Subject: driverless parcel vehicle with lockers

Hello,

We deliver parcels on campuses and housing estates, and a driver for the last kilometres costs us too much. We want a driverless electric vehicle with 24 lockers. Our staff load it at the depot, it drives to the recipient, and a code opens that person's locker only. We would run and repair the fleet ourselves, and would take 200 vehicles a year at about €25,000 each.

It must carry 200 kg of parcels, none over 15 kg. We need a mix of locker sizes; the biggest must take a carton of 250 x 250 x 350 mm. Lockers must stay shut when the power fails. The empty vehicle may weigh 450 kg.

Our paths and basements allow 2.5 m of length, 1.3 m of width and 1.9 m of height, with everything on it. It must turn round in one sweep between walls 7.5 m apart.

A working day is 60 km in eight hours, at 12 km/h or more on the level. There are 15 % ramps, on which it must also hold without power. With one wheel on a 40 mm kerb, the others must keep their grip. It works outdoors all year, from -15 to +35 °C, and must meet IP44. Our depot chargers give 58 V DC at 30 A; their socket fits a 42 mm panel hole.

It moves among pedestrians. From full speed it must stand within 5 m of someone pressing a stop button or touching either end, through a stop circuit to PL d.

If it breaks down, we winch it from either end with up to 2.5 kN, at up to 30 degrees upward. At the depot, a fitter with hand tools should change any driving or communication unit in half an hour, and the battery in an hour.

Regards,
Fleet engineering

---

## What a day's round asks of it

I size at the brief's limit: 450 + 200 = 650 kg, or 1.6 kN a wheel. Axles and wheels will take about 120 kg of that, so each damper carries 1.3 to 1.4 kN. Tyres are 484 mm across, so the wheel radius is 0.242 m.

x runs forward, y to the left and z up from the road.

## Twenty-four lockers inside 2.5 m

| Choice | Taken | Rejected, and why |
|---|---|---|
| Lockers | Back to back, four columns a side | One side only: eight columns of 380 make 3,040 mm, or ten rows of 110 bring the roof to 1,928 mm. Both exceed the limits |
| Axles | Two sprung beam axles, each on a ball | Unsprung frame: a kerb lifts a wheel. Independent wheels: more wearing joints, and jointed half shafts |
| Drive | One motor and differential | Two hub motors: two inverters and two parking brakes to maintain |
| Steering | Front wheels | All four: a second servo and linkage, not needed for 7.5 m |

The outer columns are divided into 3, 1 and 1 rows, the inner ones into 2, 2 and 1. That gives 12 small, 8 medium and 4 large lockers. A large one is clear for 300 x 287 x 425 mm, between the bolt head on its floor and its door stay.

## A frame with the battery in its belly

Two 40 x 60 x 2 rails carry the body on six M10 bolts. Below them, posts and cross members form a bay for the 47 kg battery, which keeps the weight low. The rail reaches 272 mm from the bay to the damper: 1.4 kN x 272 mm / 6.2 cm³ = 61 MPa. A 2.5 g bump makes that about 150, under the 235 MPa of S235.

Bent horns reach down to a bumper bar at each end. The winch's pull goes from an eye on that bar through two struts to the lower cross member. Between struts 200 mm apart, 2.5 kN bends the bar to 36 MPa.

A rope that rises more than about 5 degrees would meet the bumper, whose underside is 16 mm above the eye's centre and reaches about 150 mm ahead of it. So a loose tow link goes with the winch: two 8 mm plates in S355, pinned on either side of the eye and 35 mm high where they pass under the bumper. A 30 mm pad on them bears up against the bumper bar, through the bumper's floor. The link's own eye stands 38 mm ahead of the touch edge, 147 mm ahead of the bar's middle and 48 mm below it. At 30 degrees the pull is 1.25 kN up and 2.17 kN ahead: (1.25 kN x 147 mm + 2.17 kN x 48 mm) / 2 = 144 N m for each horn, or 95 MPa. The neck of the fixed eye sees 98 MPa, the link 51. The link is a tool, so the model leaves it out.

## Four wheels on a kerb

The front axle swings and rolls on a drawbar's ball, and a Panhard rod holds it sideways. The rear axle does so on a trailing arm; a link with a ball at each end keeps it square without twisting the gear case.

Anti-roll bars limit the lean of this tall body. With the springs, each axle has about 15 kN m/rad. A 40 mm kerb twists the track of 816 mm by 0.049 rad, half at each axle: 15,000 x 0.0245 / 0.816 = 450 N shifts between wheels. Even the empty vehicle has about 970 N a wheel, so all four keep load.

## Torque and force where they are needed

| Axis | Needed at 650 kg | Available |
|---|---|---|
| Drive, 15 % ramp | 650 x 9.81 x (0.148 + 0.015) x 0.242 = 252 N m | 300 peak, 90 rated |
| Parking brake | 228 N m / 12 = 19 N m | 32 N m |
| Service brake, 0.4 g | 650 x 3.92 x 0.242 = 617 N m | about 840 N m |
| Steering at standstill | about 175 N m, estimated | 200 peak, 90 rated |

The 12:1 transaxle gives 165 rpm at the wheels, or 15 km/h. A half shaft's 21.5 mm neck sees 77 MPa at 150 N m. The single 6205 bearing of a rear wheel carries 1.7 kN standing, and up to 1.8 kN along the axle in a hard bend, against a rating of 14 kN. That bend also puts about 250 MPa of bending on the half shaft's 25 mm bearing seat, whose fatigue must be worked out.

For the brake, 1.5 kN on a 19 mm master piston gives 5.3 MPa. The four calipers have 2,383 mm² of piston; with pad friction of 0.4 on both faces at 83 mm radius, that makes the 840 N m. Pistons of 34 mm in front and 19 mm behind leave the rear wheels 24 % of the braking, so that they don't lock first.

The steering arm turns 29 degrees each way, which gives the wheels 33 and 26. The outermost point, the bumper's corner, then sweeps a radius of 3.34 m.

## Doors that strangers use

Each door is a folded pan of 1.5 mm aluminium on hidden pins. Its rim sinks 3.5 mm into 12 mm foam. A geared latch holds it without power. Leads and release cords run in conduits, out of reach from the lockers. A slotted stay stops the door at 100 degrees.

## Seeing, stopping and keeping cool

A roof lidar looks over the body, and four tilted ones cover the ground round it. Stop buttons and touch edges go to a two-channel safety controller, whose outputs bypass the control board. It cuts drive torque and applies the service brake at once; steering stays alive for 1.5 s more. The encoders of motor and servo each have a second output, which their drivers only pass on to this controller. So it also stops the vehicle when a bend is taken too fast, and then cuts the steering's torque at once.

A fan draws air through a filtered duct over the driving computer. At 30 m³/h, 110 W warm it by 11 K.

Power cores and signal leads reach the axles in slack loops from clips on the frame. Brake hoses are tied to the axle tubes.

## Two hundred sets of pieces a year

The price rules out large injection moulds. It also makes front and rear share their parts, turned half round: one end panel, one bumper, two fender shapes for four corners.

| Pieces | Material | Process and what it asks |
|---|---|---|
| Frame tubes | S235; horns S355 | Sawn or bent, jig drilled, welded; drain holes for dip priming |
| Lugs, brackets | S235; drop link lugs S355 | Laser cut, some folded; clamped faces masked |
| Axle tubes, drawbar, yokes | S355 | Sawn or cut, welded; fits finished afterwards |
| Half shafts, kingpins | 42CrMo4 | Turned, seats ground |
| Locker shell, doors | Aluminium 5052 | Laser cut, folded; a third of steel's mass |
| Body rails, door surround | Aluminium 6063 | Sawn extrusion |
| Skirts, caps | ABS | Vacuum formed; open shapes, 3 mm wall |
| End panels, bumpers, fascias | ASA | Vacuum formed from coloured sheet |
| Lidar hoods | ASA | Moulded; small enough for a mould |

Plastic moves more than metal. Each fascia is located by one bush and floats 2 mm round nine others; 50 K moves it 1.6 mm.

Transaxle, motor, servo, dampers, brakes, wheels, latches, sensors and most electronics are bought, so the operator can replace them as units.

## Putting it together, and getting back in

The frame is welded and coated and takes the brake unit, then the anti-roll bars and finished axles are hung on it. Electrical box and battery follow, then the chassis covers. The locker body is built aside and bolted down; mast, roof and pedestal close it.

Ten screws free the glass at either end, and that bay's units come out through the opening. The service hatch opens on the electrical box. Its units stand on feet that are screwed on from the front, so each comes out through the hatch once the lid is off. Screwed on from behind, a unit would need the belly pan off and the whole box out. The battery slides out to the right once the right skirt's nine screws and two drawer screws are out.

## Against the brief

| Target | Verdict |
|---|---|
| 24 lockers, carton, 15 kg parcels | Met: 300 x 287 x 425 mm clear; shelf at 78 MPa with a doubled load |
| Shut without power | Met by the geared latch |
| Code opens one locker only | Code reader and a latch for each door are there; the software isn't in the model yet |
| 200 kg payload | Static load met by calculation: rail at 61 MPa standing, 150 of 235 in a bump. Fatigue at the welds is still to be calculated |
| 450 kg empty | To be weighed; estimate 394 kg |
| 2.5 x 1.3 x 1.9 m | Met: 2,194 x 1,156 x 1,698 mm over touch edges, lidar pods and sun cap |
| 7.5 m turn | Met: 6.7 m |
| 60 km in 8 h | To be tested: 650 x 9.81 x 0.015 x 60 km = 1.6 kWh, or 2.1 with losses, + 300 W x 8 h = 2.4 for electronics, lamps and the parking brake's coil, of 5.1. Only 0.6 is left for starts, ramps, ageing and cold, so a larger pack must be considered |
| 12 km/h | Met: 15 km/h |
| 15 % ramp | Met at peak torque; how long the motor bears it is to be tested. Parking holds 1.7 times |
| 40 mm kerb | Met by calculation |
| -15 to +35 °C, IP44 | To be tested; the LiFePO4 pack mustn't be charged below 0 °C, and needs a heater that it lacks |
| Charger | 42 mm socket for 58 V and 30 A: met if the chargers have the pilot contact that the pack waits for, which the buyer must tell |
| Stop in 5 m, PL d | To be tested; 0.42 s of brake travel and 0.4 g give 4.0 m on the level. Down a 15 % ramp they give 6.5 m, a miss: the controller must hold it to 12 km/h there, for 4.7 m. PL d isn't shown: if the only brake actuator fails, the parking brake must drop at once, not after 1.5 s and 6 m |
| Winching | Met by calculation, with the loose tow link: horns at 95 MPa. A handle behind the hatch releases the parking brake |
| Repair times | To be tested; a unit in the electrical box takes ten screws: four of the hatch, four of the lid and two of its own. The transaxle comes out only after half shafts and axle tubes, so half an hour is doubtful: it needs a quicker joint, or more time from the buyer. The 47 kg battery needs a lift table |
| €25,000 | Not costed until quotes for 200 sets are in; formed covers, shared ends and bought drive units serve it |

Four weak spots remain, and I accept only the last two:

- A wheel may lift from about 0.55 g sideways, which full lock reaches at 13 km/h, so the controller must slow it in bends. Since it could tip on to someone, the safety controller also watches speed and steering angle, and stops it at 0.2 g: 13 x √(0.2 / 0.55) = 7.8 km/h at full lock. Whether that is early enough if the steering runs away at 15 km/h, or on a ramp while the brake takes up its travel, is to be tested.
- Steering at a standstill uses most of the servo's peak, by an estimate. The torque must be measured, and a stronger servo and reducer fitted if it falls short.
- The battery has no door of its own.
- Brake fluid is filled through a locker's floor.

The test of that watch on bends, the steering torque's measurement and the open points in the table hold up the release.

design.py (build123d, millimetres) builds the pieces and their assembly, and ends with product, the parts list, where each made piece names the folder of its shop programs. Its other words: bodies: what moves as one, the first standing still; joins: how the copies of a body hold; joints: a tree, each at 0 in the pose drawn; stops: copies that meet at the end of a range; loops: pins that close a linkage; couples: gears, screws, belts and cables; rolls: how it runs on the floor; springs: their two ends; cables: drawn only; order: each copy with the way it comes from, and how far; show: about six seconds of the product at work; along: threaded on before the wire is fixed; carries: the load of its use; yearly: how many are made in a year; spec: the ratings, loads, sizes and flows of such a product; drives: what moves each axis; tools: tool points with their payload. Part 1 of 8:

FILE: design.py
"""Driverless parcel-locker vehicle: a steered, sprung 48 V chassis under a body with 24 lockers.

+x is forward, +y is left. The front and rear halves are alike, turned half round about the middle.
"""
import math
from functools import cache

from build123d import *


# ---- Skeleton
AXLE_X, AXLE_Z = 662, 242
TYRE_Y, TYRE_W, BEAD_R, RIM_R = 408, 155, 165, 182
KINGPIN_Y = 335
PIVOT_X, ARM_Y = 395, 150
BUMP, DROOP = 52, 28  # at the rear dampers, from the empty vehicle; 40 each way when half laden
FRONT_BUMP, FRONT_DROOP = 38, 22  # at the front dampers; as the axle rolls, one wheel rises 58 or falls 42
STEER, LOCK = 29, 35  # the steering arm's angle turns the inner wheel 33 and the outer 26 degrees; the knuckles' stops

# ---- Skin
SKIN, BOND, SEAM = 3, 0.1, 1  # wall of the formed panels, bond line, half a panel gap
BODY_Y, BODY_X, BODY_Z0, BODY_Z1 = 460, 1003, 620, 1378
BODY_R, BODY_DRAFT, CAP_X, CAP_Y = 205, 3, 784, 396
BEVEL_RUN, BEVEL_SLOPE, CREASE_R, ROLL_R = 58, 42, 10, 30
CROWN_X, CROWN_R = 1012, 8000
GLASS_Y, GLASS_Z0, GLASS_Z1, GLASS_R = 378, 838, 1345, 70
STRIP_Z, STRIP_H, STRIP_T = 1188, 20, 5
PANE_T, PANE_GAP, PANE_SEAL_W, OPENING_Y, OPENING_Z0, OPENING_Z1, OPENING_R = 4, 2.5, 12, 352, 884, 1132, 40  # the glass below a light strip is its bay's hatch
FASCIA_FIX_Y, FASCIA_FIX_UP, FASCIA_BUSH_D, FASCIA_FLOAT, FASCIA_TAB_W = (-320, -160, 0, 160, 320), (28, 16), 14, 2, 36
CAP_TAB_X, CAP_TAB_H, CAP_RIVET_X, TAPE_W, TAPE_T = (794, 930), (30, 55), (882, 918), 19, 2
GRILLE_D, GRILLE_PITCH, GRILLE_ROWS, GRILLE_TURN = 11, 14, 6, -68  # under the body's ends
MARKER_X, MARKER_L, MARKER_H, MARKER_BEZEL = 930, 124, 28, 4
STOP_X, STOP_Z, STOP_D = -854, 1112, 22
SCREEN_Z, SCREEN_W, SCREEN_H = 1063, 204, 136
END_CAMERA_TURN, VISOR_SCREW_TURN, VISOR_WIRE_TURN, VISOR_SCREW_Y = 18, 66, 52, 55
VISOR_TIP, VISOR_TOP, VISOR_W, VISOR_L = 1095, 1380, 160, 228
POD_X, POD_TIP, POD_TOP, POD_W, POD_L = -565, 578, 1420, 134, 234
POD_SCREW_Y, POD_SCREW_X = 358, 45
HOOD_H, HOOD_DROP, HOOD_R, HOOD_DRAFT, CHIN_X, CHIN_SLOPE, CHIN_DROP = 46, 100, 10, 2, -70, 46, 92
CUP_WALL, BOSS_D, CORE_DRAFT = 2.5, 8.4, 1.5
SPOT_D, SPOT_L, SPOT_TILT, SPOT_BACK, SPOT_DOWN, SPOT_EAR = 90, 60, 50, 84, 60, 53
SIDE_CAMERA_Z = 1303
PEDESTAL_X, PEDESTAL_Y, PEDESTAL_R, PEDESTAL_LIP, PEDESTAL_DRAFT = 505, 318, 50, 1399, 3
PEAK_X, PEAK_Y, PEAK_R, PEAK_Z = 222, 135, 45, 1540
PEDESTAL_SCREW_PITCH, PEDESTAL_SCREW_Z = 176, 1388
NECK_D, NECK_SHOULDER, NECK_TOP, NECK_DRAFT = 254, 1600, 1633, 3
LIDAR_D, LIDAR_Z, LIDAR_H, LIDAR_SCREW_R = 103, 1621, 60, 38
SUN_CAP_D, SUN_CAP_H = 232, 17
DOME_X, FIN_X, ROOF_HOLE = 690, -705, 20

SKIRT_Y, SKIRT_EDGE_Y, SKIRT_Z, DECK_Z = 490, 457, 190, 612
NOSE_X, NOSE_R, KNEE_X, KNEE_R, SLOPE = 1068, 78, 845, 250, 35
SHOULDER_RUN, SHOULDER_SLOPE, SHOULDER_R, SHOULDER_EDGE_R = 52, 25, 100, 18
ARCH_Z, ARCH_R, FLARE_R, FLARE_Y, FENDER_X = 228, 290, 322, 497, 655
PANEL_X, PANEL_Y, PANEL_NOSE, PANEL_CROWN, PANEL_R, PANEL_WALL = 790, 456, 1080, 10000, 30, 3.2
SCOOP_X, SCOOP_TOP, SCOOP_Z, SCOOP_Y = 1046, 420, 246, 335
BOSS_X, BOSS_Y, BOSS_Z0, BOSS_Z1 = 1088, 226, 220, 348
WINDOW_RUN, WINDOW_L, WINDOW_W, HEADLAMP_Y, HEADLAMP_W = 198, 98, 464, 314, 148
POCKET_BACK, POCKET_LIP, POCKET_FALL, RADAR, RADAR_DOWN = -93, 43, 3, (48, 110, 22), 41  # the pocket's ends along the slope
CORNER_LAMP_Y, CORNER_LAMP_W, CORNER_LAMP_Z0, CORNER_LAMP_Z1 = 433, 44, 202, 442
SILL_Z, SILL_X = 140, 372
CHARGE_X, CHARGE_Z, CHARGE_D, KEY_BARREL_D = -280, 500, 42, 22  # on the left
SERVICE_X, SERVICE_TOP, SERVICE_R, SERVICE_GAP, SERVICE_SCREW_X, SERVICE_SCREW_Z = 305, 463, 12, 1.5, 293, (250, 430)  # hatch on the left
BUMPER_X0, BUMPER_X, BUMPER_APEX, BUMPER_Y, BUMPER_TOP, BUMPER_LEAN = 947, 1072, 1096, 482, 172, 20

# ---- Frame
TUBE, TUBE_WALL, TUBE_R, RAIL_H, SIDE_RAIL_H = 40, 2, 4, 60, 50
RAIL_Y, RAIL_X, FRAME_Y, BAY_X = 240, 780, 440, 338
RAIL_TOP, LOW_Z = DECK_Z - SKIN, SILL_Z + SKIN
RAIL_Z, LOW_TOP, POST_Y = RAIL_TOP - RAIL_H, LOW_Z + TUBE, FRAME_Y - TUBE / 2
HORN_D, HORN_WALL, HORN_X, HORN_Z, HORN_R, HORN_DEPTH = 34, 2, 988, 566, 75, 72
HORN_Y, OUTRIGGER_H = RAIL_Y + (TUBE + HORN_D) / 2, 25
STRUT, STRUT_T, STRUT_Y, STRUT_END = 30, 3, 100, 18
HEAVY_LUG_T, TOW_X, TOW_Z, TOW_HOLE = 6, 920, 124, 26
PLUG_HEAD, PLUG_SHANK, WEEP_D, WEEP_X, WEEP_Y, HORN_WEEP_D = 3, 12, 8, 750, 380, 12
LUG_T, LUG_W, LUG_REACH = 4, 32, PIVOT_X - BAY_X - TUBE / 2
LINER_R, LINER_Y0, LINER_Y1, LINER_SWEEP, LINER_NOTCH_Y, LINER_NOTCH = 304, 305, 483, 214, 471, 60
LINER_Z, LINER_SCREW_Y, TAB_DEPTH = RAIL_TOP - OUTRIGGER_H - LINER_R, (330, POST_Y), 29
TAB_SEATS = ((0, FLARE_Y - SKIN), (45, SKIRT_Y - SKIN))  # angle round the liner, and the skirt's inner face there
CLIP_X, CLIP_Y, DECK_SCREW_X = (-620, -310, 0, 310, 620), 444, (-720, -380, 380, 720)
FENDER_CLIP_X, WAIST_SLEEVE_D, WAIST_FLANGE_T = 715, 10, 1
SILL_SCREW_X, PAN_SCREW_Y, BUMPER_BOLT_Y = (-260, 0, 260), (-330, 0, 330), (-380, -130, 130, 380)
MOUNT_X, PAD_T, PAD_FREE, RIVET_NUT_RIM = (-570, -190, 570), 10, 12, 1.5
TRUNK_X, TRUNK_Y, STOP_LEAD_Y = 690, 150, 192
RUNNER_X, RUNNER_T, RUNNER_Z = 262, 3, LOW_Z + SIDE_RAIL_H  # the battery drawer passes over the sill
RUNNER_TOP = RUNNER_Z + RUNNER_T
LANES = {"hose": 188, "servo": -20, "absolute": 20, "U": -85, "V": -115, "W": -145, "parking": -229, "encoder": -267}  # where leads cross a pivot member to their axle
LANE_Z, LANE_SCREW = 300, 16

# ---- Axles
BEAM_D, BEAM_WALL, BEAM_Y = 45, 5, 284
ARM_H, ARM_W, ARM_WALL, ARM_ENDS = 60, 40, 3, (28, 33)
BOLT_D, TRAILING_LINK_H, TRAILING_LINK_T, LINK_REACH, LINK_SAG, LINK_KNEES = 12, 30, 12, 48, 16, (28, 70)
PLAY, SHIM_T = 0.3, 1  # each side of an eye between welded lugs; the kingpins' shims are picked from 0.2 to 2
NOSE_Z, GUSSET = 224, 130
# Anti-roll bars: 12 kNm/rad each, beside 3 from an axle's springs. Laden, the body leans 7 degrees per g, and no wheel lifts below 0.55 g.
BAR_D, BAR_WALL, BAR_BEND, BAR_Y, BAR_ARM, BAR_DROOP, BAR_TIP, BAR_FLAT, BAR_VENT = 25, 3.5, 55, 194, 215, 10, 15, 36, 4
BAR_BUSH_R, BAR_BUSH_W, STRAP_W, STRAP_T, STRAP_SCREW, BAR_SEAT_T = 18, 30, 24, 3, 32, 8
BAR_TWISTS = (12, 16)  # front and rear, with one damper at full bump and the other at full droop: 540 MPa of shear at most
DROP_IN, DROP_UP, DROP_LUG_W, DROP_LUG_T, HOSE_Y = 34, 48, 26, 10, 208
NOSE_EYE_D, NOSE_EYE_BORE, NOSE_EYE_L, NOSE_BALL_D, NOSE_BALL_L = 42, 32, 46, 26, 60
PANHARD_X, PANHARD_Y, PANHARD_L, PANHARD_SLOPE, PANHARD_REACH, PANHARD_HOLE, DIAGONAL, DIAGONAL_Z = RAIL_X - TUBE / 2, 190, 330, 3, 30, 10.5, 30, 330
DAMPER_LOW, DAMPER_TOP_X, DAMPER_EYE_L, AXLE_LUG_W = 48, 630, 24, 36
DAMPER_L = math.hypot(AXLE_X - DAMPER_TOP_X, RAIL_Z - LUG_REACH - AXLE_Z - DAMPER_LOW)
SEAT_LOW, SEAT_TOP = 36, 30
SPRING_D, SPRING_WIRE, SPRING_COILS, SPRING_FREE = 62, 7.5, 9, 188
FRONT_SPRING_D, FRONT_SPRING_WIRE, FRONT_SPRING_FREE = 63, 8, 183
SPRING_L = DAMPER_L - SEAT_LOW - SEAT_TOP
YOKE_T, YOKE_W, YOKE_GAP, YOKE_BEND = 12, 52, 76, 12
KNUCKLE_W, KNUCKLE_H, KNUCKLE_FACE = 50, 68, 365
KINGPIN_D, KING_BUSH_D, KING_BUSH_L, THRUST_D, THRUST_T = 20, 24, 25, 34, 2.9
KING_HEAD_D, KING_HEAD_FLATS, KING_HEAD_H = 27, 24, 8
LEVER_L, LEVER_IN, LEVER_T, LINK_L = 120, 40, 10, 170  # cross rod and drag link, behind the kingpins
LINK_IN = LEVER_IN * LINK_L / LEVER_L
BALL_W, LINK_LIFT, ROD_D, ROD_SHORT = 14, 6, 16, 32  # spacers lift the rods and their nuts clear of the levers at full lock
SPACER_D, SPACER_BORE = 14, 10.2
ROD_Z = AXLE_Z + 42
LEVER_TOP, PITMAN_Z, PITMAN_T = ROD_Z - BALL_W / 2 - LINK_LIFT, ROD_Z + BALL_W / 2 + LINK_LIFT, 20
SPLINES, SPLINE_ROOT, SPLINE_D, SPLINE_W, SPLINE_PLAY = 6, 23, 28, 6, 0.01  # straight-sided spline ISO 14, 6 x 23 x 28
PINCH_X, PINCH_Y, PINCH_SLIT, PINCH_ACCESS, PITMAN_NOSE = 16.5, 21, 2, 16, 27
SERVO_SEAT, SERVO_SEAT_X, SERVO_SEAT_Y, SERVO_SEAT_T = 341, 52, 74, 8
REDUCER_H, REDUCER_PILOT, REDUCER_BOLT_R, SERVO_BOLT_R = 85, 80, 50, 35
PLATE_T, CALIPER_X, CALIPER_BOLT = 6, 84, 32
FRONT_PISTON_D, REAR_PISTON_D = 34, 19  # the rear wheels brake 24 %; in a laden stop at 0.4 g they still carry 30 %
BEARING_BORE, BEARING_D, BEARING_W, BEARING_Y = 25, 52, 15, 384  # ball bearing 6205
HUB_END, HUB_D, FLANGE_Y, FLANGE_T, FLANGE_D, STUD_R = 450, 64, 428, 10, 124, 50  # wheel face 4 x M12 on PCD 100
DISC_D, DISC_Y, DISC_T, HAT_T = 200, 392, 10, 5
WHEEL_FACE, NUT_SEAT, STUB_END, HUB_WASHER_T = FLANGE_Y + FLANGE_T + HAT_T, 450, 476, 5
STUD_PITCH, STUD_HOLE, WHEEL_WEB, CENTRE_BORE = 1.5, 14, 12, 64.1  # M12 x 1.5 studs, 60 degree cone seats
CASE_Y, CASE_R, CASE_FLANGE_T, CASE_BOLT_R, CASE_BOLT_TURNS = 55, 85, 10, 44, (60, 120, 240, 300)
CASE_BOLT_D, CASE_THREAD, SPIGOT_D, SPIGOT_L, FLANGE_HUB_D, FLANGE_HUB_L = 10, 16, 45, 5, 55, 10
DOWEL_D, DOWEL_L, DOWEL_TURNS = 12, 24, (0, 180)
HOUSING_Y, HOUSING_D, HOUSING_SOCKET, RETAINER_D, RETAINER_BOLT_R, SEAL_Y = 340, 62, 8, 82, 34, 374
SEAL_TRACK_D, SEAL_TRACK_Y = 29.9, 368  # ground for the lip, within the 30 h11 of DIN 3760
SHAFT_START, SHAFT_SPLINE_L, SHAFT_NECK_D, SHAFT_NECK_L, KEY_Y, KEY_L = 14, 34, 21.5, 14, 425, 40
SHAFT_TEETH, SHAFT_MODULE, SHAFT_FLANK, SHAFT_SHIFT, SHAFT_BACKLASH = 18, 1.25, 20, 0.8, 0.04  # the side gears' involute spline: JIS D 2001, 25 x 18 x 1.25, sliding fit on the flanks
MOTOR_OFFSET, MOTOR_TURN, MOTOR_D, MOTOR_L, MOTOR_BOLT_R = 169, 36, 120, 150, 69
PINIONS, GEAR_WHEELS = (21, 17), (63, 68)  # pitch radii: 3 x 4 = 12 to 1
PARK_D, PARK_L, PARK_BOLT_R, ENCODER_BOLT_R = 150, 50, 66, 26
RELEASE_R, RELEASE_Z = 110, 330
WHEEL_TURNS = (80, 20, 19, 35)

# ---- Service brake, battery and electrical box
BRAKE_Y, BRAKE_SEAT, BRAKE_AXIS, BRAKE_STROKE = 304, 482, 30, 25
ACTUATOR_X, MASTER_X, BRAKE_SCREW = -140, 125, 50
FILLER_TOP, FILLER_D, FILLER_HOLE, FILLER_SCREW = 700, 36, 80, 54
DRAWER_X, DRAWER_Y0, DRAWER_Y1, DRAWER_H, DRAWER_LOCK_Y = 257, -438, 126, 70, -384
TONGUE_X, TONGUE_L, KEEPER_GAP = (222, 246), 14, PLAY * 2
BATTERY_Y, BATTERY_L, BATTERY_H, BATTERY_SCREW_Y, BATTERY_SCREW_Z = -120, 480, 220, 170, 50
RUNNER_BOLT_X = 240
BOX_X, BOX_Y, BOX_DEPTH, BOX_H, BOX_BOLT_Y = 255, 290, 120, 260, (325, 375)
LID_H, LID_SCREW_Z, LID_SEAL, LID_SEAL_FREE, KEY_HOLE = 25, (60, 200), 4, 6, 28
ENTRY_Z, ENTRY_L, ENTRY_H = 222, 470, 26
SINK_X, SINK_H, SINK_DEPTH, SINK_BASE, FINS, FIN_PITCH, FIN_T = -12, 160, 64, 10, 26, 12, 2.8
# place on the box's back wall (x, height), then width, height, depth
UNITS = {"Main switch": (-210, 112, 60, 56, 70), "Contactor": (-210, 38, 60, 56, 62), "Traction inverter": (-78, 75, 152, 130, 70),
         "Converter": (72, 46, 116, 66, 44), "Steering driver": (192, 62, 100, 100, 50), "Fuse block": (-36, 168, 68, 40, 40), "Safety controller": (227, 160, 44, 80, 70)}
COOLED = ("Traction inverter", "Converter")
CONTROL_X, CONTROL_Z, CONTROL_L, CONTROL_W = 70, 145, 120, 100

# ---- Lockers
COLUMN, ROW, FIELD_Z, DOOR_GAP, ROW_GAP, DOOR_DEPTH = 380, 110, 710, 3, 4, 21.5
COLUMNS = (-2 * COLUMN, -COLUMN, 0, COLUMN)
FIELD_X, FIELD_TOP = 2 * COLUMN, FIELD_Z + 5 * ROW
OUTER_DOORS, INNER_DOORS = ((0, 3), (3, 1), (4, 1)), ((0, 2), (2, 2), (4, 1))  # first row, rows
DOOR_OPENS, STAY_X, STAY_IN = 100, 150, (12, 64)  # a sliding stay holds the door 10 degrees short of its neighbour
STAY_W, STAY_T, STAY_PIN_D, STAY_PLAY, STAY_BRACKET_L, HANGER, HANGER_L = 14, 2, 6, 0.2, 60, 25, 50
SHEET, PLATE, FLANGE = 1.5, 2, 20
HINGE_IN, HINGE_D, HINGE_LUG_T, LUG_WASHER_T, HINGE_PIN_L, END_PIN_L = 8, 5, 2.5, 0.5, 16, 35  # a door has 1 of end float
GASKET_X, RIB_X, RIB_FOOT = 23, 30, 15  # from the hinge side: the gasket lies clear of the door's heel, under its rib
LATCH_ROWS, LATCH_X, LATCH_SCREW_X, LATCH_SCREW_Z, LATCH_L = (1, 3, 4), COLUMN - 27, -8, 19, 70
CLAW_PIVOT, CLAW_LIFT, POST_W = 46, 15, 44
SURROUND_DEPTH, SURROUND_H, SURROUND_W, GASKET_T, GASKET_W = 30, 25, 20, 12, 12
FACE_Y = BODY_Y - SURROUND_DEPTH
CARCASS_Y, CARCASS_X = FACE_Y - PLATE, FIELD_X + DOOR_GAP / 2 + SURROUND_W
SURROUND_Z0, SURROUND_Z1 = FIELD_Z - DOOR_GAP / 2 - SURROUND_H, FIELD_TOP + DOOR_GAP / 2 + SURROUND_H
BEARER_H = 100
FLOOR_Z = RAIL_TOP + PAD_T + BEARER_H
FLOOR_TOP, CEILING_Z = FLOOR_Z + SHEET, FIELD_TOP - 10
RIVET_D, RIVET_IN, RIVET_Y, RIVET_Z = 4, 12, (90, 300), (790, 1200)
SHELF_UP, SHELF_FLANGE = 12, 22
SURROUND_SCREW_X, ROOF_SCREW_X, ROOF_SCREW_Y = (-700, -300, 300, 700), (-720, -360, 0, 360, 720), 381
BEARER_SCREW_X, WIRE_X, CONDUIT, CONDUIT_PLAY = (-680, 680), LATCH_X - 4, 20, 0.2
END_SHELF_Z, END_SCREW_Y, END_SCREW_UP = (830, 1145), 200, 33
WEB_Y, WEB_TIP, WEB_FLANGE, WEB_FIX, WEB_RIVET_X, WEB_SCREW_Z, WEB_WINDOW = 305, 960, 24, 14, (800, 940), 118, (840, 80)
HATCH_X, HATCH_Y, UPSTAND_RIVET_X, UPSTAND_RIVET_Y = 440, 264, (-400, 0, 400), 300
MAST_D, MAST_FOOT, MAST_BOLT, MAST_PLATE_T = 50, 120, 45, 5
BOARD_T, BOARD_R, BOARD_EDGE, BOARD_SPAN, STANDOFF_H = 1.6, 2, 5, 120, 8
LOCK_BOARD_Y, LOCK_BOARD_L, LOCK_BOARD_W, LOCK_BOARD_PLUG = 190, 190, 80, (70, 28)
BAY_UNIT_X, BAY_SCREW_Y, COMPUTER_Y, SWITCH_Y, SPLITTER_Y, COMPUTER_EAR, UNIT_EAR, EAR_T = 875, 60, 45, -230, 190, 143, 94, 3
RISER_X, RISER_Y, RISER_D, RISER_WINDOWS = 797, 356, 32, ((835, -196, 90, 172), (818, 195, 56, 150))
FAN, FAN_H, FAN_PITCH, FAN_Y, FILTER_H, DUCT, DUCT_WALL = 92, 25, 82.5, 245, 8, 98, 2.4
COMPUTER, SWITCH, ROUTER, SPEAKER, SPLITTER = (190, 270, 90), (110, 150, 40), (130, 170, 46), (90, 150, 80), (30, 150, 26)

# ---- Holes
PILOT, TAPPING_CLEAR = 3.3, 4.6  # for 4.2 tapping screws
CLEAR = {3: 3.4, 4: 4.5, 5: 5.5, 6: 6.6, 8: 9, 10: 11, 12: 12.5}
CLINCH_M4, CLINCH_M6, RIVET_HOLE, WIRE_HOLE = 5.4, 8.7, 4.2, 14

X, Y, Z = Vector(1, 0, 0), Vector(0, 1, 0), Vector(0, 0, 1)
ON, UNDER = (Align.CENTER, Align.CENTER, Align.MIN), (Align.CENTER, Align.CENTER, Align.MAX)
SIGNS, HALVES = (1, -1), (Location(), Rot(0, 0, 180))


def sin(a):
    return math.sin(math.radians(a))


def cos(a):
    return math.cos(math.radians(a))


def tan(a):
    return math.tan(math.radians(a))


# ======================================================================== Drawing aids
def at(x, y, z, axis=Z, across=None):
    """A place whose z runs along axis."""
    axis = Vector(axis).normalized()
    return Plane((x, y, z), x_dir=across or (Y if abs(axis.X) > 0.9 else X - axis * axis.X), z_dir=axis).location


def ring(radius, turns, z=0, axis=Z):
    return [at(radius * cos(a), radius * sin(a), z, axis) for a in turns]


def both(places):
    """The places, and the same on the other half of the vehicle."""
    return [half * place for half in HALVES for place in places]


def line(points, close=False):
    """Straights through corners (x, y), rounded where a corner is (x, y, radius)."""
    spots, ends, edges = [Vector(*p[:2]) for p in points], [], []
    for k, p in enumerate(spots):
        if len(points[k]) == 2:
            ends.append((p, p))
            continue
        a, b, r = (spots[k - 1] - p).normalized(), (spots[(k + 1) % len(spots)] - p).normalized(), points[k][2]
        half = a.get_angle(b) / 2
        ends.append((p + a * r / tan(half), p + b * r / tan(half)))
        edges.append(Edge.make_three_point_arc(ends[-1][0], p + (a + b).normalized() * (r / sin(half) - r), ends[-1][1]))
    edges += [Edge.make_line(p[1], q[0]) for p, q in zip(ends, ends[1:] + ends[:1] * close) if (p[1] - q[0]).length > 1e-6]
    return Wire.combine(edges)[0]


def outline(points, plane=Plane.XY):
    return plane * Face(line(points, close=True))


def shifted(points, by, close=True):
    """The same corners moved to the left of the line (inward, if it runs anticlockwise)."""
    spots, out = [Vector(*p[:2]) for p in points], []
    for k, p in enumerate(spots):
        a, b = (p - spots[k - 1]).normalized(), (spots[(k + 1) % len(spots)] - p).normalized()
        a, b = (b, b) if k == 0 and not close else (a, a) if k == len(spots) - 1 and not close else (a, b)
        q = p + Z.cross(a + b) * (by / (1 + a.dot(b)))
        out.append((q.X, q.Y, *(r - math.copysign(1, a.cross(b).Z) * by for r in points[k][2:])))
    return out


def strip(points, thickness, plane=Plane.XY):
    """A section of one thickness to the left of the line."""
    return outline(points + shifted(points, thickness, close=False)[::-1], plane)


def slab(x0, x1, y0, y1, z0, z1):
    return Solid.make_box(abs(x1 - x0), abs(y1 - y0), abs(z1 - z0), Plane((min(x0, x1), min(y0, y1), min(z0, z1))))


def rod(d, z0, z1, place=Location()):
    return place * Solid.make_cylinder(d / 2, z1 - z0, Plane.XY.offset(z0))


def turned(profile):
    """A body of revolution about z from corners (radius, z)."""
    return Solid.revolve(outline(profile, Plane.XZ), 360, Axis.Z)


def faceted(stock, faces, wall=0):
    """What is left of stock behind flat faces (point, outward normal), each moved in by wall."""
    for point, normal in faces:
        stock = stock.split(Plane(Vector(point) - Vector(normal).normalized() * wall, z_dir=normal), keep=Keep.BOTTOM)
    return stock


def holes(places, d, depth, above=0):
    add([rod(d, -depth, above, place) for place in places], mode=Mode.SUBTRACT)


def windows(places, length, width, radius, depth):
    section = outline([(x * length / 2, y * width / 2, radius) for x, y in ((1, -1), (1, 1), (-1, 1), (-1, -1))], Plane.XY.offset(depth))
    add([place * Solid.extrude(section, Z * -2 * depth) for place in places], mode=Mode.SUBTRACT)


def flange(a, b, t, height, plane=Plane.XY, angle=90, radius=None):
    """A bend and its leg on the edge a to b of a sheet that lies on plane, to the left of that edge. A negative height folds down."""
    a, b, outer = Vector(*a), Vector(*b), (radius or t) + t
    corner, along = outer * tan(angle / 2), (b - a).normalized()
    points = [(0, 0), (corner, 0, outer), (corner + abs(height) * cos(angle), abs(height) * sin(angle))]
    points += shifted(points, t, close=False)[::-1]
    if height < 0:
        points = [(p[0], t - p[1], *p[2:]) for p in points]
    return plane * Solid.extrude(outline(points, Plane(a, x_dir=along.cross(Z), z_dir=-along)), b - a)


def pan(x0, x1, y0, y1, t, heights, plane=Plane.XY, short=(0.5,) * 4):
    """A sheet and its flanges, to outside sizes. heights: at y0, x1, y1 and x0. short: how far each stops from the corners."""
    y0, x1, y1, x0 = (edge + way * 2 * t * bool(h) for edge, way, h in zip((y0, x1, y1, x0), (1, -1, -1, 1), heights))
    corners = [Vector(x0, y0), Vector(x1, y0), Vector(x1, y1), Vector(x0, y1)]
    solids = [plane * slab(x0, x1, y0, y1, 0, t)]
    for k, height in enumerate(heights):
        a, b = corners[k], corners[(k + 1) % 4]
        step = (b - a).normalized() * short[k]
        if height:
            solids.append(flange(a + step * bool(heights[k - 1]), b - step * bool(heights[(k + 1) % 4]), t, height, plane))
    return solids


def box_tube(plane, w, h, length, wall=TUBE_WALL, radius=TUBE_R):
    with BuildPart() as part:
        with BuildSketch(plane):
            RectangleRounded(w, h, radius)
            RectangleRounded(w - 2 * wall, h - 2 * wall, radius - wall, mode=Mode.SUBTRACT)
        extrude(amount=length / 2, both=True)
    return part.part


def sleeve(outside, bore, length, edge=0):
    with BuildPart() as part:
        Cylinder(outside / 2, length, align=ON)
        Hole(bore / 2)
        if edge:
            chamfer(part.edges().filter_by(GeomType.CIRCLE), edge)
    return part.part


# ======================================================================== Outer surfaces (wall: how far below the outside)
def bevelled(points, wall, y, run, slope, face_radius, edge_radius):
    """A side panel's body: an outline seen from the right, its edge bevelled and blended."""
    run += wall * (1 - sin(slope) - cos(slope)) / sin(slope)
    with BuildPart() as part:
        extrude(outline(shifted(points, wall), Plane.XZ.offset(y - wall)), amount=90, dir=Y)
        face = part.faces().sort_by(Axis.Y)[0]
        chamfer(face.edges(), run, run * tan(slope), reference=face)
        fillet(part.edges().group_by(Axis.Y)[2], edge_radius - wall)
        fillet(part.edges().group_by(Axis.Y)[0], face_radius - wall)
    return part.part


def body_end(nose):
    back, run = 560, tan(BODY_DRAFT)
    return [(back, BODY_Z0 - (CAP_X - back) * run, 80), (nose, BODY_Z0 + (nose - CAP_X) * run, BODY_R),
            (nose, BODY_Z1 - (nose - CAP_X) * run, BODY_R), (back, BODY_Z1 + (CAP_X - back) * run, 80)]


@cache
def cap_form(wall):
    return bevelled(body_end(BODY_X), wall, BODY_Y, BEVEL_RUN, BEVEL_SLOPE, CREASE_R, ROLL_R)


CROWN_AXIS = Axis((CROWN_X - CROWN_R, 0, 0), Z)


@cache
def fascia_form(wall):
    with BuildPart() as part:
        revolve(outline(shifted(body_end(CROWN_X), wall), Plane.XZ).rotate(CROWN_AXIS, -4), CROWN_AXIS, 8)
    return part.part


def on_fascia(turn, wall, y=0):
    """A place on the fascia's upper curve, turn degrees above the horizontal; on its lower curve if turn is negative."""
    inset = (CROWN_X - CAP_X) * tan(BODY_DRAFT) + BODY_R * tan(45 - BODY_DRAFT / 2)
    z = BODY_Z0 + inset if turn < 0 else BODY_Z1 - inset
    return (Pos(CROWN_X - CROWN_R, 0, z) * Rot(0, 0, math.degrees(y / CROWN_R)) * Pos(CROWN_R - BODY_R, 0, 0)
            * Rot(0, 90 - turn, 0) * Pos(0, 0, BODY_R - wall))


def chassis_side(nose, radius):
    half = [(nose, 60, 80), (nose, DECK_Z - (nose - KNEE_X) * tan(SLOPE), radius), (KNEE_X, DECK_Z, KNEE_R)]
    return half + [(-x, z, r) for x, z, r in half[::-1]]


@cache
def skirt_form(wall):
    flare = shifted([(FLARE_R + 34, 440), (FLARE_R + 34, FLARE_Y - 23), (FLARE_R, FLARE_Y, 20), (0, FLARE_Y)], wall, close=False)
    with BuildPart() as part:
        add(bevelled(chassis_side(NOSE_X, NOSE_R), wall, SKIRT_Y, SHOULDER_RUN, SHOULDER_SLOPE, SHOULDER_R, SHOULDER_EDGE_R))
        add([at(s * AXLE_X, 0, ARCH_Z, -Y, -Z) * turned([(0, 440), *flare]) for s in SIGNS])
        split(bisect_by=Plane.XY.offset(SILL_Z))
    return part.part


SLOPE_NORMAL, SLOPE_DOWN = Vector(sin(SLOPE), 0, cos(SLOPE)), Vector(cos(SLOPE), 0, -sin(SLOPE))
SCOOP_NORMAL = Vector(SCOOP_TOP - SCOOP_Z, 0, SCOOP_X - PANEL_NOSE).normalized()


def on_slope(run, y=0, wall=0):
    """A place on the end panel's slope; its x runs downhill."""
    return at(*(Vector(KNEE_X, y, DECK_Z) + SLOPE_DOWN * run - SLOPE_NORMAL * wall), SLOPE_NORMAL, SLOPE_DOWN)


@cache
def panel_blank(wall):
    far = 1200
    side = [(700, 120), (far, 120), (far, DECK_Z - (far - KNEE_X) * tan(SLOPE)), (KNEE_X, DECK_Z, KNEE_R), (700, DECK_Z)]
    with BuildPart() as part:
        extrude(outline(shifted(side, wall), Plane.XZ), amount=PANEL_Y + 110, both=True)
        add(rod(2 * (PANEL_CROWN - wall), 0, 700, Pos(PANEL_NOSE - PANEL_CROWN, 0) * Rot(0, 0, 180)), mode=Mode.INTERSECT)
        fillet(part.edges().filter_by(GeomType.ELLIPSE), PANEL_R - wall)
    return part.part


@cache
def panel_form(wall):
    foot = (SCOOP_X, 0, SCOOP_Z)
    scoop = faceted(slab(1000, 1200, -450, 450, 130, 500), [(foot, -SCOOP_NORMAL), (foot, (-cos(34), 0, -sin(34))),
                    *(((SCOOP_X, s * SCOOP_Y, 0), (-cos(22), s * sin(22), 0)) for s in SIGNS)], -wall)
    lean = tan(8)
    boss = faceted(slab(1020, BOSS_X - wall, -300, 300, 150, 420), [((BOSS_X, 0, BOSS_Z0), (lean, 0, -1)), ((BOSS_X, 0, BOSS_Z1), (lean, 0, 1)),
                   *(((BOSS_X, s * BOSS_Y, 0), (lean, s, 0)) for s in SIGNS)], wall)
    with BuildPart() as part:
        add(panel_blank(wall))
        add(scoop, mode=Mode.SUBTRACT)
        add(boss.fillet(8 - wall, [e for e in boss.edges() if e.center().X > 1021]))
        fillet(part.edges(Select.NEW), 4 + wall)
    return part.part


def bumper_plan(inset):
    return shifted([(880, -BUMPER_Y, 40), (BUMPER_X, -BUMPER_Y, 40), (BUMPER_APEX, 0, 8000), (BUMPER_X, BUMPER_Y, 40), (880, BUMPER_Y, 40)], inset)


@cache
def bumper_form(wall):
    with BuildPart() as part:
        loft([outline(bumper_plan(wall / cos(BUMPER_LEAN) + (BUMPER_TOP - z) * tan(BUMPER_LEAN)), Plane.XY.offset(z)) for z in (SILL_Z + wall, BUMPER_TOP + 20)], ruled=True)
        fillet(part.edges().group_by(Axis.Z)[0], 9 - wall)
    return part.part


@cache
def pedestal_form(wall):
    rise, lean = PEAK_Z - PEDESTAL_LIP, 40 * tan(PEDESTAL_DRAFT)
    rows = [(PEDESTAL_LIP - 40, PEDESTAL_X + lean, PEDESTAL_Y + lean, PEDESTAL_R + lean), (PEDESTAL_LIP, PEDESTAL_X, PEDESTAL_Y, PEDESTAL_R), (PEAK_Z, PEAK_X, PEAK_Y, PEAK_R)]
    slope = math.degrees(math.atan2(rise, PEDESTAL_X - PEAK_X))
    drop = wall * tan(45 - slope / 2)
    inward = [(wall, 0), (wall - drop * tan(PEDESTAL_DRAFT), drop), (wall * tan(slope / 2), wall)]
    with BuildPart() as part:
        for (z, x, y, radius), (inset, down) in zip(rows, inward):
            with BuildSketch(Plane.XY.offset(z - down)):
                RectangleRounded(2 * (x - inset), 2 * (y - inset), radius - inset)
        loft(ruled=True)
        fillet([e for e in part.edges().filter_by(Plane.XY) if e.center().Z > BODY_Z1], 12 - wall)
    return part.part


POCKET_WALL = at(POCKET_BACK, 0, 0, (cos(SLOPE), 0, -sin(SLOPE)), (sin(SLOPE), 0, cos(SLOPE)))  # upright in the vehicle; its x runs down
POCKET_FLOOR = at(POCKET_LIP, 0, 0, (-sin(SLOPE + POCKET_FALL), 0, -cos(SLOPE + POCKET_FALL)))


@cache
def pocket_form(wall):
    """The sensor pocket's room, standing on its flange: an upright wall for the radar, and a floor that falls toward that wall."""
    faces = [(p.position, -Plane(p).z_dir) for p in (POCKET_WALL, POCKET_FLOOR)] + [(Y * s * (WINDOW_W / 2 - 4), Y * s + Z * tan(15)) for s in SIGNS]
    with BuildPart() as part:
        add(faceted(slab(-150, 100, -300, 300, 0, 100), faces, wall))
        fillet([e for e in part.edges() if e.center().Z > 1], 5 - wall)
    return part.part


# ======================================================================== Chassis covers
@cache
def skirt(x0, x1):
    with BuildPart() as part:
        add(skirt_form(0))
        add(slab(x0, x1, -SKIRT_EDGE_Y, -520, SKIRT_Z, 700), mode=Mode.INTERSECT)
        add(skirt_form(SKIN), mode=Mode.SUBTRACT)
        holes([at(s * AXLE_X, -520, ARCH_Z, -Y) for s in SIGNS], 2 * ARCH_R, 100)
    return part.part


def make_right_skirt():
    return skirt(SEAM - FENDER_X, FENDER_X - SEAM)


CHARGE_SEAT = at(-CHARGE_X, -SKIRT_Y, CHARGE_Z, -Y)
KEY_SEAT = at(-UNITS["Main switch"][0], -SKIRT_Y, RUNNER_TOP + UNITS["Main switch"][1], -Y)


SERVICE_SCREWS = [at(s * SERVICE_SCREW_X, -SKIRT_Y, z, -Y, X * s) for s in SIGNS for z in SERVICE_SCREW_Z]


def service_outline(gap, foot):
    x, top, r = SERVICE_X - gap, SERVICE_TOP - gap, SERVICE_R - gap
    return outline([(-x, foot), (x, foot), (x, top, r), (-x, top, r)], Plane.XZ.offset(SKIRT_Y - SKIN))


@cache
def make_left_skirt():
    with BuildPart() as part:
        add(make_right_skirt())
        holes([CHARGE_SEAT], CHARGE_D + 0.5, SKIN)  # for the charging socket
        extrude(service_outline(0, SKIRT_Z - 10), amount=SKIN, dir=-Y, mode=Mode.SUBTRACT)  # for the service hatch
    return part.part


@cache
def make_service_hatch():
    """Opens on the electrical box with its fuses, and on the parking brake's hand release"""
    with BuildPart() as part:
        extrude(service_outline(SERVICE_GAP, SKIRT_Z), amount=SKIN, dir=-Y)
        holes([KEY_SEAT], KEY_BARREL_D + 2, SKIN)
        holes(SERVICE_SCREWS, CLEAR[6], SKIN)
    return part.part


@cache
def make_hatch_tab():
    """Bonded behind the hatch's edge"""
    with BuildPart() as part:
        with BuildSketch():
            with Locations((12, 0)):
                RectangleRounded(48, 40, 4)
            Circle(CLINCH_M6 / 2, mode=Mode.SUBTRACT)
        extrude(amount=-PLATE)
    return part.part


def make_right_fender():
    """Front right and rear left."""
    return skirt(FENDER_X + SEAM, 1200)


@cache
def make_left_fender():
    with BuildPart() as part:
        add(mirror(make_right_fender(), Plane.XZ, mode=Mode.PRIVATE))
    return part.part


PANEL_WINDOWS = [(0, WINDOW_W), (HEADLAMP_Y, HEADLAMP_W), (-HEADLAMP_Y, HEADLAMP_W)]
WINDOW_R, LAMP_WIRE_Z = 5, 320


@cache
def make_end_panel():
    with BuildPart() as part:
        add(panel_form(0))
        add(slab(PANEL_X, 1200, -PANEL_Y, PANEL_Y, SKIRT_Z, 700), mode=Mode.INTERSECT)
        add(panel_form(PANEL_WALL), mode=Mode.SUBTRACT)
        for y, width in PANEL_WINDOWS:
            windows([on_slope(WINDOW_RUN, y)], WINDOW_L, width, WINDOW_R, 6)
        holes([at(PANEL_NOSE, s * CORNER_LAMP_Y, LAMP_WIRE_Z, X) for s in SIGNS], WIRE_HOLE, 20)
    return part.part


RADAR_SEAT, DRAIN_D = POCKET_WALL * Pos(RADAR_DOWN, 0), 6


@cache
def make_sensor_pocket():
    with BuildPart() as part:
        add([pocket_form(-SKIN), slab(POCKET_BACK - 14, WINDOW_L / 2 + 8, -WINDOW_W / 2 - 4, WINDOW_W / 2 + 4, 0, SKIN)])
        add(pocket_form(0), mode=Mode.SUBTRACT)
        holes([RADAR_SEAT], WIRE_HOLE, SKIN)
        holes([POCKET_FLOOR * Pos(-20, s * WINDOW_W / 3) for s in SIGNS], DRAIN_D, SKIN)
    return part.part


@cache
def make_pocket_window():
    with BuildPart() as part:
        with BuildSketch():
            RectangleRounded(WINDOW_L - 2, WINDOW_W - 2, WINDOW_R - 1)
        extrude(amount=SKIN)
    return part.part


@cache
def make_bumper():
    with BuildPart() as part:
        add(bumper_form(0))
        add(slab(BUMPER_X0, 1200, -600, 600, 0, BUMPER_TOP), mode=Mode.INTERSECT)
        add(bumper_form(SKIN), mode=Mode.SUBTRACT)
        holes([at(HORN_X, y, LOW_Z) for y in BUMPER_BOLT_Y], CLEAR[8], SKIN)
        holes([at(HORN_X, s * HORN_Y, LOW_Z) for s in SIGNS], HORN_WEEP_D, SKIN)
    return part.part


@cache
def make_touch_edge():
    """Rubber safety edge with its switch strip; its foot is bonded inside the bumper's rim."""
    z0, z1 = BUMPER_TOP + 0.4, SKIRT_Z - 2
    with BuildPart() as part:
        extrude(outline(bumper_plan(-11), Plane.XY.offset(z0)), amount=z1 - z0, dir=Z)
        fillet(part.edges().filter_by(Plane.XY), 5)
        add(bumper_form(SKIN) & slab(0, 1200, -600, 600, BUMPER_TOP - 14, z0 + 2))
        extrude(outline(bumper_plan(16), Plane.XY.offset(SILL_Z)), amount=60, dir=Z, mode=Mode.SUBTRACT)
        split(bisect_by=Plane.YZ.offset(BUMPER_X0))
    return part.part


SILL_SECTION = [(-POST_Y + 14, SILL_Z), (-SKIRT_Y + 12, SILL_Z, 8), (-SKIRT_Y + 2, SKIRT_Z - SEAM, 5), (-SKIRT_Y + 18, SKIRT_Z - SEAM)]


@cache
def make_sill():
    with BuildPart() as part:
        extrude(strip(SILL_SECTION, -SKIN, Plane.YZ), amount=SILL_X, both=True)
        holes([at(x, -POST_Y, LOW_Z) for x in SILL_SCREW_X], TAPPING_CLEAR, SKIN)
    return part.part


MOUNTS = both([Pos(x, -RAIL_Y) for x in MOUNT_X])
CLIPS = both([Pos(x, -CLIP_Y, RAIL_TOP) for x in (*CLIP_X, FENDER_CLIP_X, -FENDER_CLIP_X)])
DECK_SCREWS = both([Pos(x, -RAIL_Y, DECK_Z) for x in DECK_SCREW_X])


@cache
def make_waist_cover():
    with BuildPart() as part:
        with BuildSketch():
            RectangleRounded(2 * (PANEL_X - SEAM), 2 * PANEL_Y, 5)
            with Locations(*MOUNTS):
                Circle(22, mode=Mode.SUBTRACT)
            with Locations((TRUNK_X, TRUNK_Y + 6), (-TRUNK_X, STOP_LEAD_Y), (MASTER_X, BRAKE_Y)):  # leads to the body, and the brake fluid's filler
                Circle(22, mode=Mode.SUBTRACT)
            with Locations(*[(p.position.X, p.position.Y) for p in DECK_SCREWS]):
                Circle(3, mode=Mode.SUBTRACT)  # wide, for the plastic to move
            with Locations(*[(p.position.X, p.position.Y) for p in CLIPS]):
                Circle(WAIST_SLEEVE_D / 2 + 0.5, mode=Mode.SUBTRACT)
        extrude(amount=SKIN)
    return part.part


@cache
def make_waist_sleeve():
    """Takes the screw's pull, so that the plastic under its flange doesn't creep"""
    bore, r, top = CLEAR[6] / 2, WAIST_SLEEVE_D / 2, SKIN + WAIST_FLANGE_T
    with BuildPart() as part:
        revolve(outline([(bore, 0), (r, 0), (r, SKIN), (8, SKIN), (8, top), (bore, top)], Plane.XZ), Axis.Z)
    return part.part


CLIP_L, CLIP_T = 36, 2.5


@cache
def make_skirt_clip():
    """Extrusion bonded inside the skirt's shoulder"""
    run = SHOULDER_RUN + SKIN * (1 - sin(SHOULDER_SLOPE) - cos(SHOULDER_SLOPE)) / sin(SHOULDER_SLOPE)
    corner = CLIP_Y - SKIRT_Y + SKIN + run * tan(SHOULDER_SLOPE)
    with BuildPart() as part:
        extrude(strip([(10, 0), (corner, 0, SHOULDER_EDGE_R - SKIN), (corner - 30 * sin(SHOULDER_SLOPE), -30 * cos(SHOULDER_SLOPE))], CLIP_T, Plane.YZ), amount=CLIP_L / 2, both=True)
        holes([Location()], CLINCH_M6, SKIN)
    return part.part


TAB_W, TAB_LEGS = 30, (14, 44)


@cache
def make_arch_tab():
    """Angle bonded behind the arch and screwed to the liner"""
    with BuildPart() as part:
        extrude(strip([(PLATE, TAB_DEPTH - TAB_LEGS[1]), (PLATE, TAB_DEPTH), (PLATE - TAB_LEGS[0], TAB_DEPTH)], PLATE, Plane.XZ), amount=TAB_W / 2, both=True)
        holes([at(0, 0, 0, -X)], CLINCH_M6, PLATE)
    return part.part


LINER_TABS = [(90 - s * (90 - turn), face - TAB_DEPTH) for s in SIGNS for turn, face in TAB_SEATS]
LINER_FIXINGS = [(90, LINER_SCREW_Y[0]), (90, LINER_SCREW_Y[1]), (0, POST_Y), (180, POST_Y)]


def in_liner(turn, y):
    return Rot(0, 0, turn) * at(LINER_R - SHEET, 0, y, -X)


@cache
def make_wheel_liner():
    """Stands clear of a tyre at full lock, bump and roll together; its edge is cut back under the skirt's shoulder"""
    with BuildPart() as part:
        for y, sweep_angle, mode in ((LINER_Y0, LINER_SWEEP, Mode.ADD), (LINER_NOTCH_Y, LINER_NOTCH, Mode.SUBTRACT)):
            section = outline([(LINER_R - SHEET, y), (LINER_R, y), (LINER_R, LINER_Y1), (LINER_R - SHEET, LINER_Y1)], Plane.XZ)
            revolve(section.rotate(Axis.Z, 90 - sweep_angle / 2), Axis.Z, sweep_angle, mode=mode)
        holes([in_liner(a, y) for a, y in LINER_FIXINGS], TAPPING_CLEAR, 3, 1)
        holes([in_liner(a, y) for a, y in LINER_TABS], CLEAR[6], 3, 1)
    return part.part


BRACKET_W, BRACKET_LEGS = 30, (36, 84)


@cache
def make_panel_bracket():
    """Angle bonded inside the end panel and screwed to a horn"""
    with BuildPart() as part:
        extrude(strip([(SKIN, -BRACKET_LEGS[1]), (SKIN, 0), (SKIN - BRACKET_LEGS[0], 0)], SKIN, Plane.YZ), amount=BRACKET_W / 2, both=True)
        holes([at(0, SKIN, PANEL_WALL - HORN_DEPTH, Y)], TAPPING_CLEAR, SKIN)
    return part.part


# ======================================================================== Body covers
MARKER_WIRE, CAP_RIVETS = at(MARKER_X - 30, -BODY_Y, STRIP_Z, -Y), [at(x, s * BODY_Y, STRIP_Z, Y * s) for s in (-1, 1) for x in CAP_RIVET_X]


@cache
def cap(side, stop):
    """side -1: front right or rear left."""
    with BuildPart() as part:
        add(cap_form(0))
        add(slab(CAP_X, 1100, -CAP_Y, -500, 500, 1500), mode=Mode.INTERSECT)
        add(cap_form(SKIN), mode=Mode.SUBTRACT)
        holes([MARKER_WIRE], WIRE_HOLE, SKIN)
        holes(CAP_RIVETS[:2], RIVET_HOLE, SKIN)  # under the marker lamp
        if stop:
            holes([at(-STOP_X, -BODY_Y, STOP_Z, -Y)], STOP_D + 0.5, SKIN)
        if side > 0:
            mirror(about=Plane.XZ, mode=Mode.REPLACE)
    return part.part


def make_front_right_cap():
    return cap(-1, False)


def make_front_left_cap():
    return cap(1, False)


def make_rear_left_cap():
    return cap(-1, True)


def make_rear_right_cap():
    return cap(1, True)


VISOR_SCREWS = [on_fascia(VISOR_SCREW_TURN, SKIN, s * VISOR_SCREW_Y) * Rot(180, 0, 0) for s in SIGNS]
STRIP_WIRE, SCREEN = at(CROWN_X, 0, STRIP_Z, X), at(CROWN_X + PANE_GAP + PANE_T, 0, SCREEN_Z, X)
SCREEN_R, SCREEN_BEZEL, SCREEN_DEPTH, CAMERA_WIRE_D, LIDAR_WIRE_D = 6, 10, 34, 12, 18  # the holes pass the leads' plugs


def on_crown(y, z):
    """A place on the fascia's upright face."""
    return Pos(CROWN_X - CROWN_R, 0, z) * Rot(0, 0, math.degrees(y / CROWN_R)) * at(CROWN_R, 0, 0, X)


def over_crown(face, low, high):
    """A layer that follows the fascia's upright face, from low to high above it. face: its shape, seen from ahead."""
    axis = Pos(CROWN_AXIS.position) * Rot(0, 0, 180)
    with BuildPart() as part:
        extrude(Plane.YZ.offset(CROWN_X) * face, amount=30, both=True)
        add(rod(2 * (CROWN_R + high), BODY_Z0, BODY_Z1, axis), mode=Mode.INTERSECT)
        add(rod(2 * (CROWN_R + low), BODY_Z0, BODY_Z1, axis), mode=Mode.SUBTRACT)
    return part.part


def bay_opening(more):
    return outline(shifted([(y, z, OPENING_R) for y, z in ((-OPENING_Y, OPENING_Z0), (OPENING_Y, OPENING_Z0), (OPENING_Y, OPENING_Z1), (-OPENING_Y, OPENING_Z1))], -more))


FASCIA_FIXINGS = [on_crown(y, z + up) for z, up in zip(END_SHELF_Z, FASCIA_FIX_UP) for y in FASCIA_FIX_Y]
PANE_SCREWS = [p * Pos(0, 0, PANE_GAP + PANE_T) for p in FASCIA_FIXINGS]
GRILLE_STEPS = [(k - (GRILLE_ROWS - 1) / 2) * GRILLE_PITCH for k in range(GRILLE_ROWS)]
GRILLE = [on_fascia(GRILLE_TURN + math.degrees(run / BODY_R), 0, (FAN_Y + y) * CROWN_R / (CROWN_R - CROWN_X + BAY_UNIT_X)) for run in GRILLE_STEPS for y in GRILLE_STEPS]


def end_openings():
    holes([STRIP_WIRE, on_fascia(END_CAMERA_TURN, 0)], CAMERA_WIRE_D, 8, 8)


@cache
def fascia():
    """The middle bush of the lower row locates it. It floats round the others: 50 K move it 1.6 at the farthest."""
    with BuildPart() as part:
        add(fascia_form(0))
        add(slab(CAP_X, 1100, 2 * SEAM - CAP_Y, CAP_Y - 2 * SEAM, 500, 1500), mode=Mode.INTERSECT)
        add(fascia_form(SKIN), mode=Mode.SUBTRACT)
        holes(VISOR_SCREWS, TAPPING_CLEAR, 5, 2)
        holes([on_fascia(VISOR_WIRE_TURN, 0)], LIDAR_WIRE_D, 6, 2)
        end_openings()
        extrude(Plane.YZ.offset(CROWN_X) * bay_opening(0), amount=20, both=True, mode=Mode.SUBTRACT)  # behind the glass
        for k, place in enumerate(FASCIA_FIXINGS):
            holes([place], FASCIA_BUSH_D + (0.5 if k == FASCIA_FIX_Y.index(0) else 2 * FASCIA_FLOAT), SKIN + 1, 1)
        holes(GRILLE, GRILLE_D, SKIN + 1, 1)
    return part.part


def make_front_fascia():
    return fascia()


def make_rear_fascia():
    return fascia()

BUSH_END, BUSH_FLANGE_D, BUSH_PITCH, BUSH_PIN_D = -SKIN - PLATE - 7, 26, 1, 3
BUSH_RUN_OUT = -SKIN - 1.5 * BUSH_PITCH


@cache
def make_fascia_bush():
    """Its nut draws its shoulder against a shelf's tab, so that its flange holds the fascia without pinching it. The glass is screwed into it"""
    r, rim = FASCIA_BUSH_D / 2, BUSH_FLANGE_D / 2
    with BuildPart() as part:
        revolve(outline([(0, BUSH_END), (4, BUSH_END), (5, BUSH_END + 1), (5, -SKIN), (r, -SKIN), (r, 0), (rim, 0), (rim, PANE_GAP), (0, PANE_GAP)], Plane.XZ), Axis.Z)
        holes([Pos(0, 0, PANE_GAP)], 5, PANE_GAP - BUSH_END)
        holes(ring(rim - 3, (90, 270), PANE_GAP), BUSH_PIN_D, PANE_GAP)  # for a pin spanner
    return part.part


GLASS_NOTCH_Z, GLASS_NOTCH_Y, BROW_Z = VISOR_TOP - HOOD_DROP - 4, VISOR_W / 2 + 4, STRIP_Z - STRIP_H / 2
GLASS_EDGE = [(-GLASS_Y, GLASS_Z0, GLASS_R), (GLASS_Y, GLASS_Z0, GLASS_R), (GLASS_Y, BROW_Z - 2 * SEAM, 3), (-GLASS_Y, BROW_Z - 2 * SEAM, 3)]
BROW_EDGE = [(-GLASS_Y, BROW_Z), (GLASS_Y, BROW_Z), (GLASS_Y, GLASS_Z1, 20), (GLASS_NOTCH_Y, GLASS_Z1, 5),
             (GLASS_NOTCH_Y, GLASS_NOTCH_Z, 6), (-GLASS_NOTCH_Y, GLASS_NOTCH_Z, 6), (-GLASS_NOTCH_Y, GLASS_Z1, 5), (-GLASS_Y, GLASS_Z1, 20)]


@cache
def make_brow_glass():
    """From the light strip upward; it stays on the fascia, with the camera."""
    with BuildPart() as part:
        extrude(outline(BROW_EDGE, Plane.YZ.offset(900)), amount=200, dir=X)
        add(fascia_form(-BOND - PLATE), mode=Mode.INTERSECT)
        add(fascia_form(-BOND), mode=Mode.SUBTRACT)
        end_openings()
    return part.part


PANE_HOLE = 7


@cache
def glass(screen):
    """Ten screws free it; everything in the bay is reached and changed through the opening behind it, and no sensor is moved."""
    with BuildPart() as part:
        add(over_crown(outline(GLASS_EDGE), PANE_GAP, PANE_GAP + PANE_T))
        holes(PANE_SCREWS, PANE_HOLE, PANE_T + 1, 1)  # wide, for the plastic to move
        if screen:
            windows([SCREEN], SCREEN_W - 2 * SCREEN_BEZEL + 2, SCREEN_H - 2 * SCREEN_BEZEL + 2, SCREEN_R + 1, 10)
    return part.part


def make_front_glass():
    return glass(False)


def make_rear_glass():
    return glass(True)


@cache
def make_glass_seal():
    """Laid on the fascia round the bay's opening; drawn squeezed"""
    return over_crown(bay_opening(PANE_SEAL_W) - bay_opening(0), 0, PANE_GAP)


@cache
def make_cap_tape():
    """Thick enough to take up, in shear, the 1.2 by which 50 K move a cap against the shelves"""
    with BuildPart() as part:
        Box(CAP_TAB_X[1] - CAP_TAB_X[0] - 4, TAPE_T, TAPE_W)
    return part.part


@cache
def make_cap_spacer():
    return sleeve(10, RIVET_HOLE, TAPE_T)


# A blind-spot lidar lies along the x of its seat, half sunk in the chin: the free half of its window sweeps from side to side, through z, 40 degrees below the horizon
SPOT_SEAT = at(-SPOT_BACK, 0, -SPOT_DOWN, (sin(SPOT_TILT), 0, -cos(SPOT_TILT)), (cos(SPOT_TILT), 0, sin(SPOT_TILT)))
SPOT_EAR_T, SPOT_EAR_R, SPOT_EAR_SUNK, SPOT_BASE = 4, 6, 8, -20
SPOT_SCREWS, SPOT_WIRE = [Pos(SPOT_BASE, s * SPOT_EAR, -SPOT_EAR_SUNK) for s in SIGNS], Pos(SPOT_BASE, 0, -SPOT_D / 2)
VISOR, VISOR_LEAN = Pos(VISOR_TIP, 0, VISOR_TOP), Rot(0, 90 - VISOR_SCREW_TURN, 0)
PODS = [Pos(POD_X, s * POD_TIP, POD_TOP) * Rot(0, 0, s * 90) for s in SIGNS]
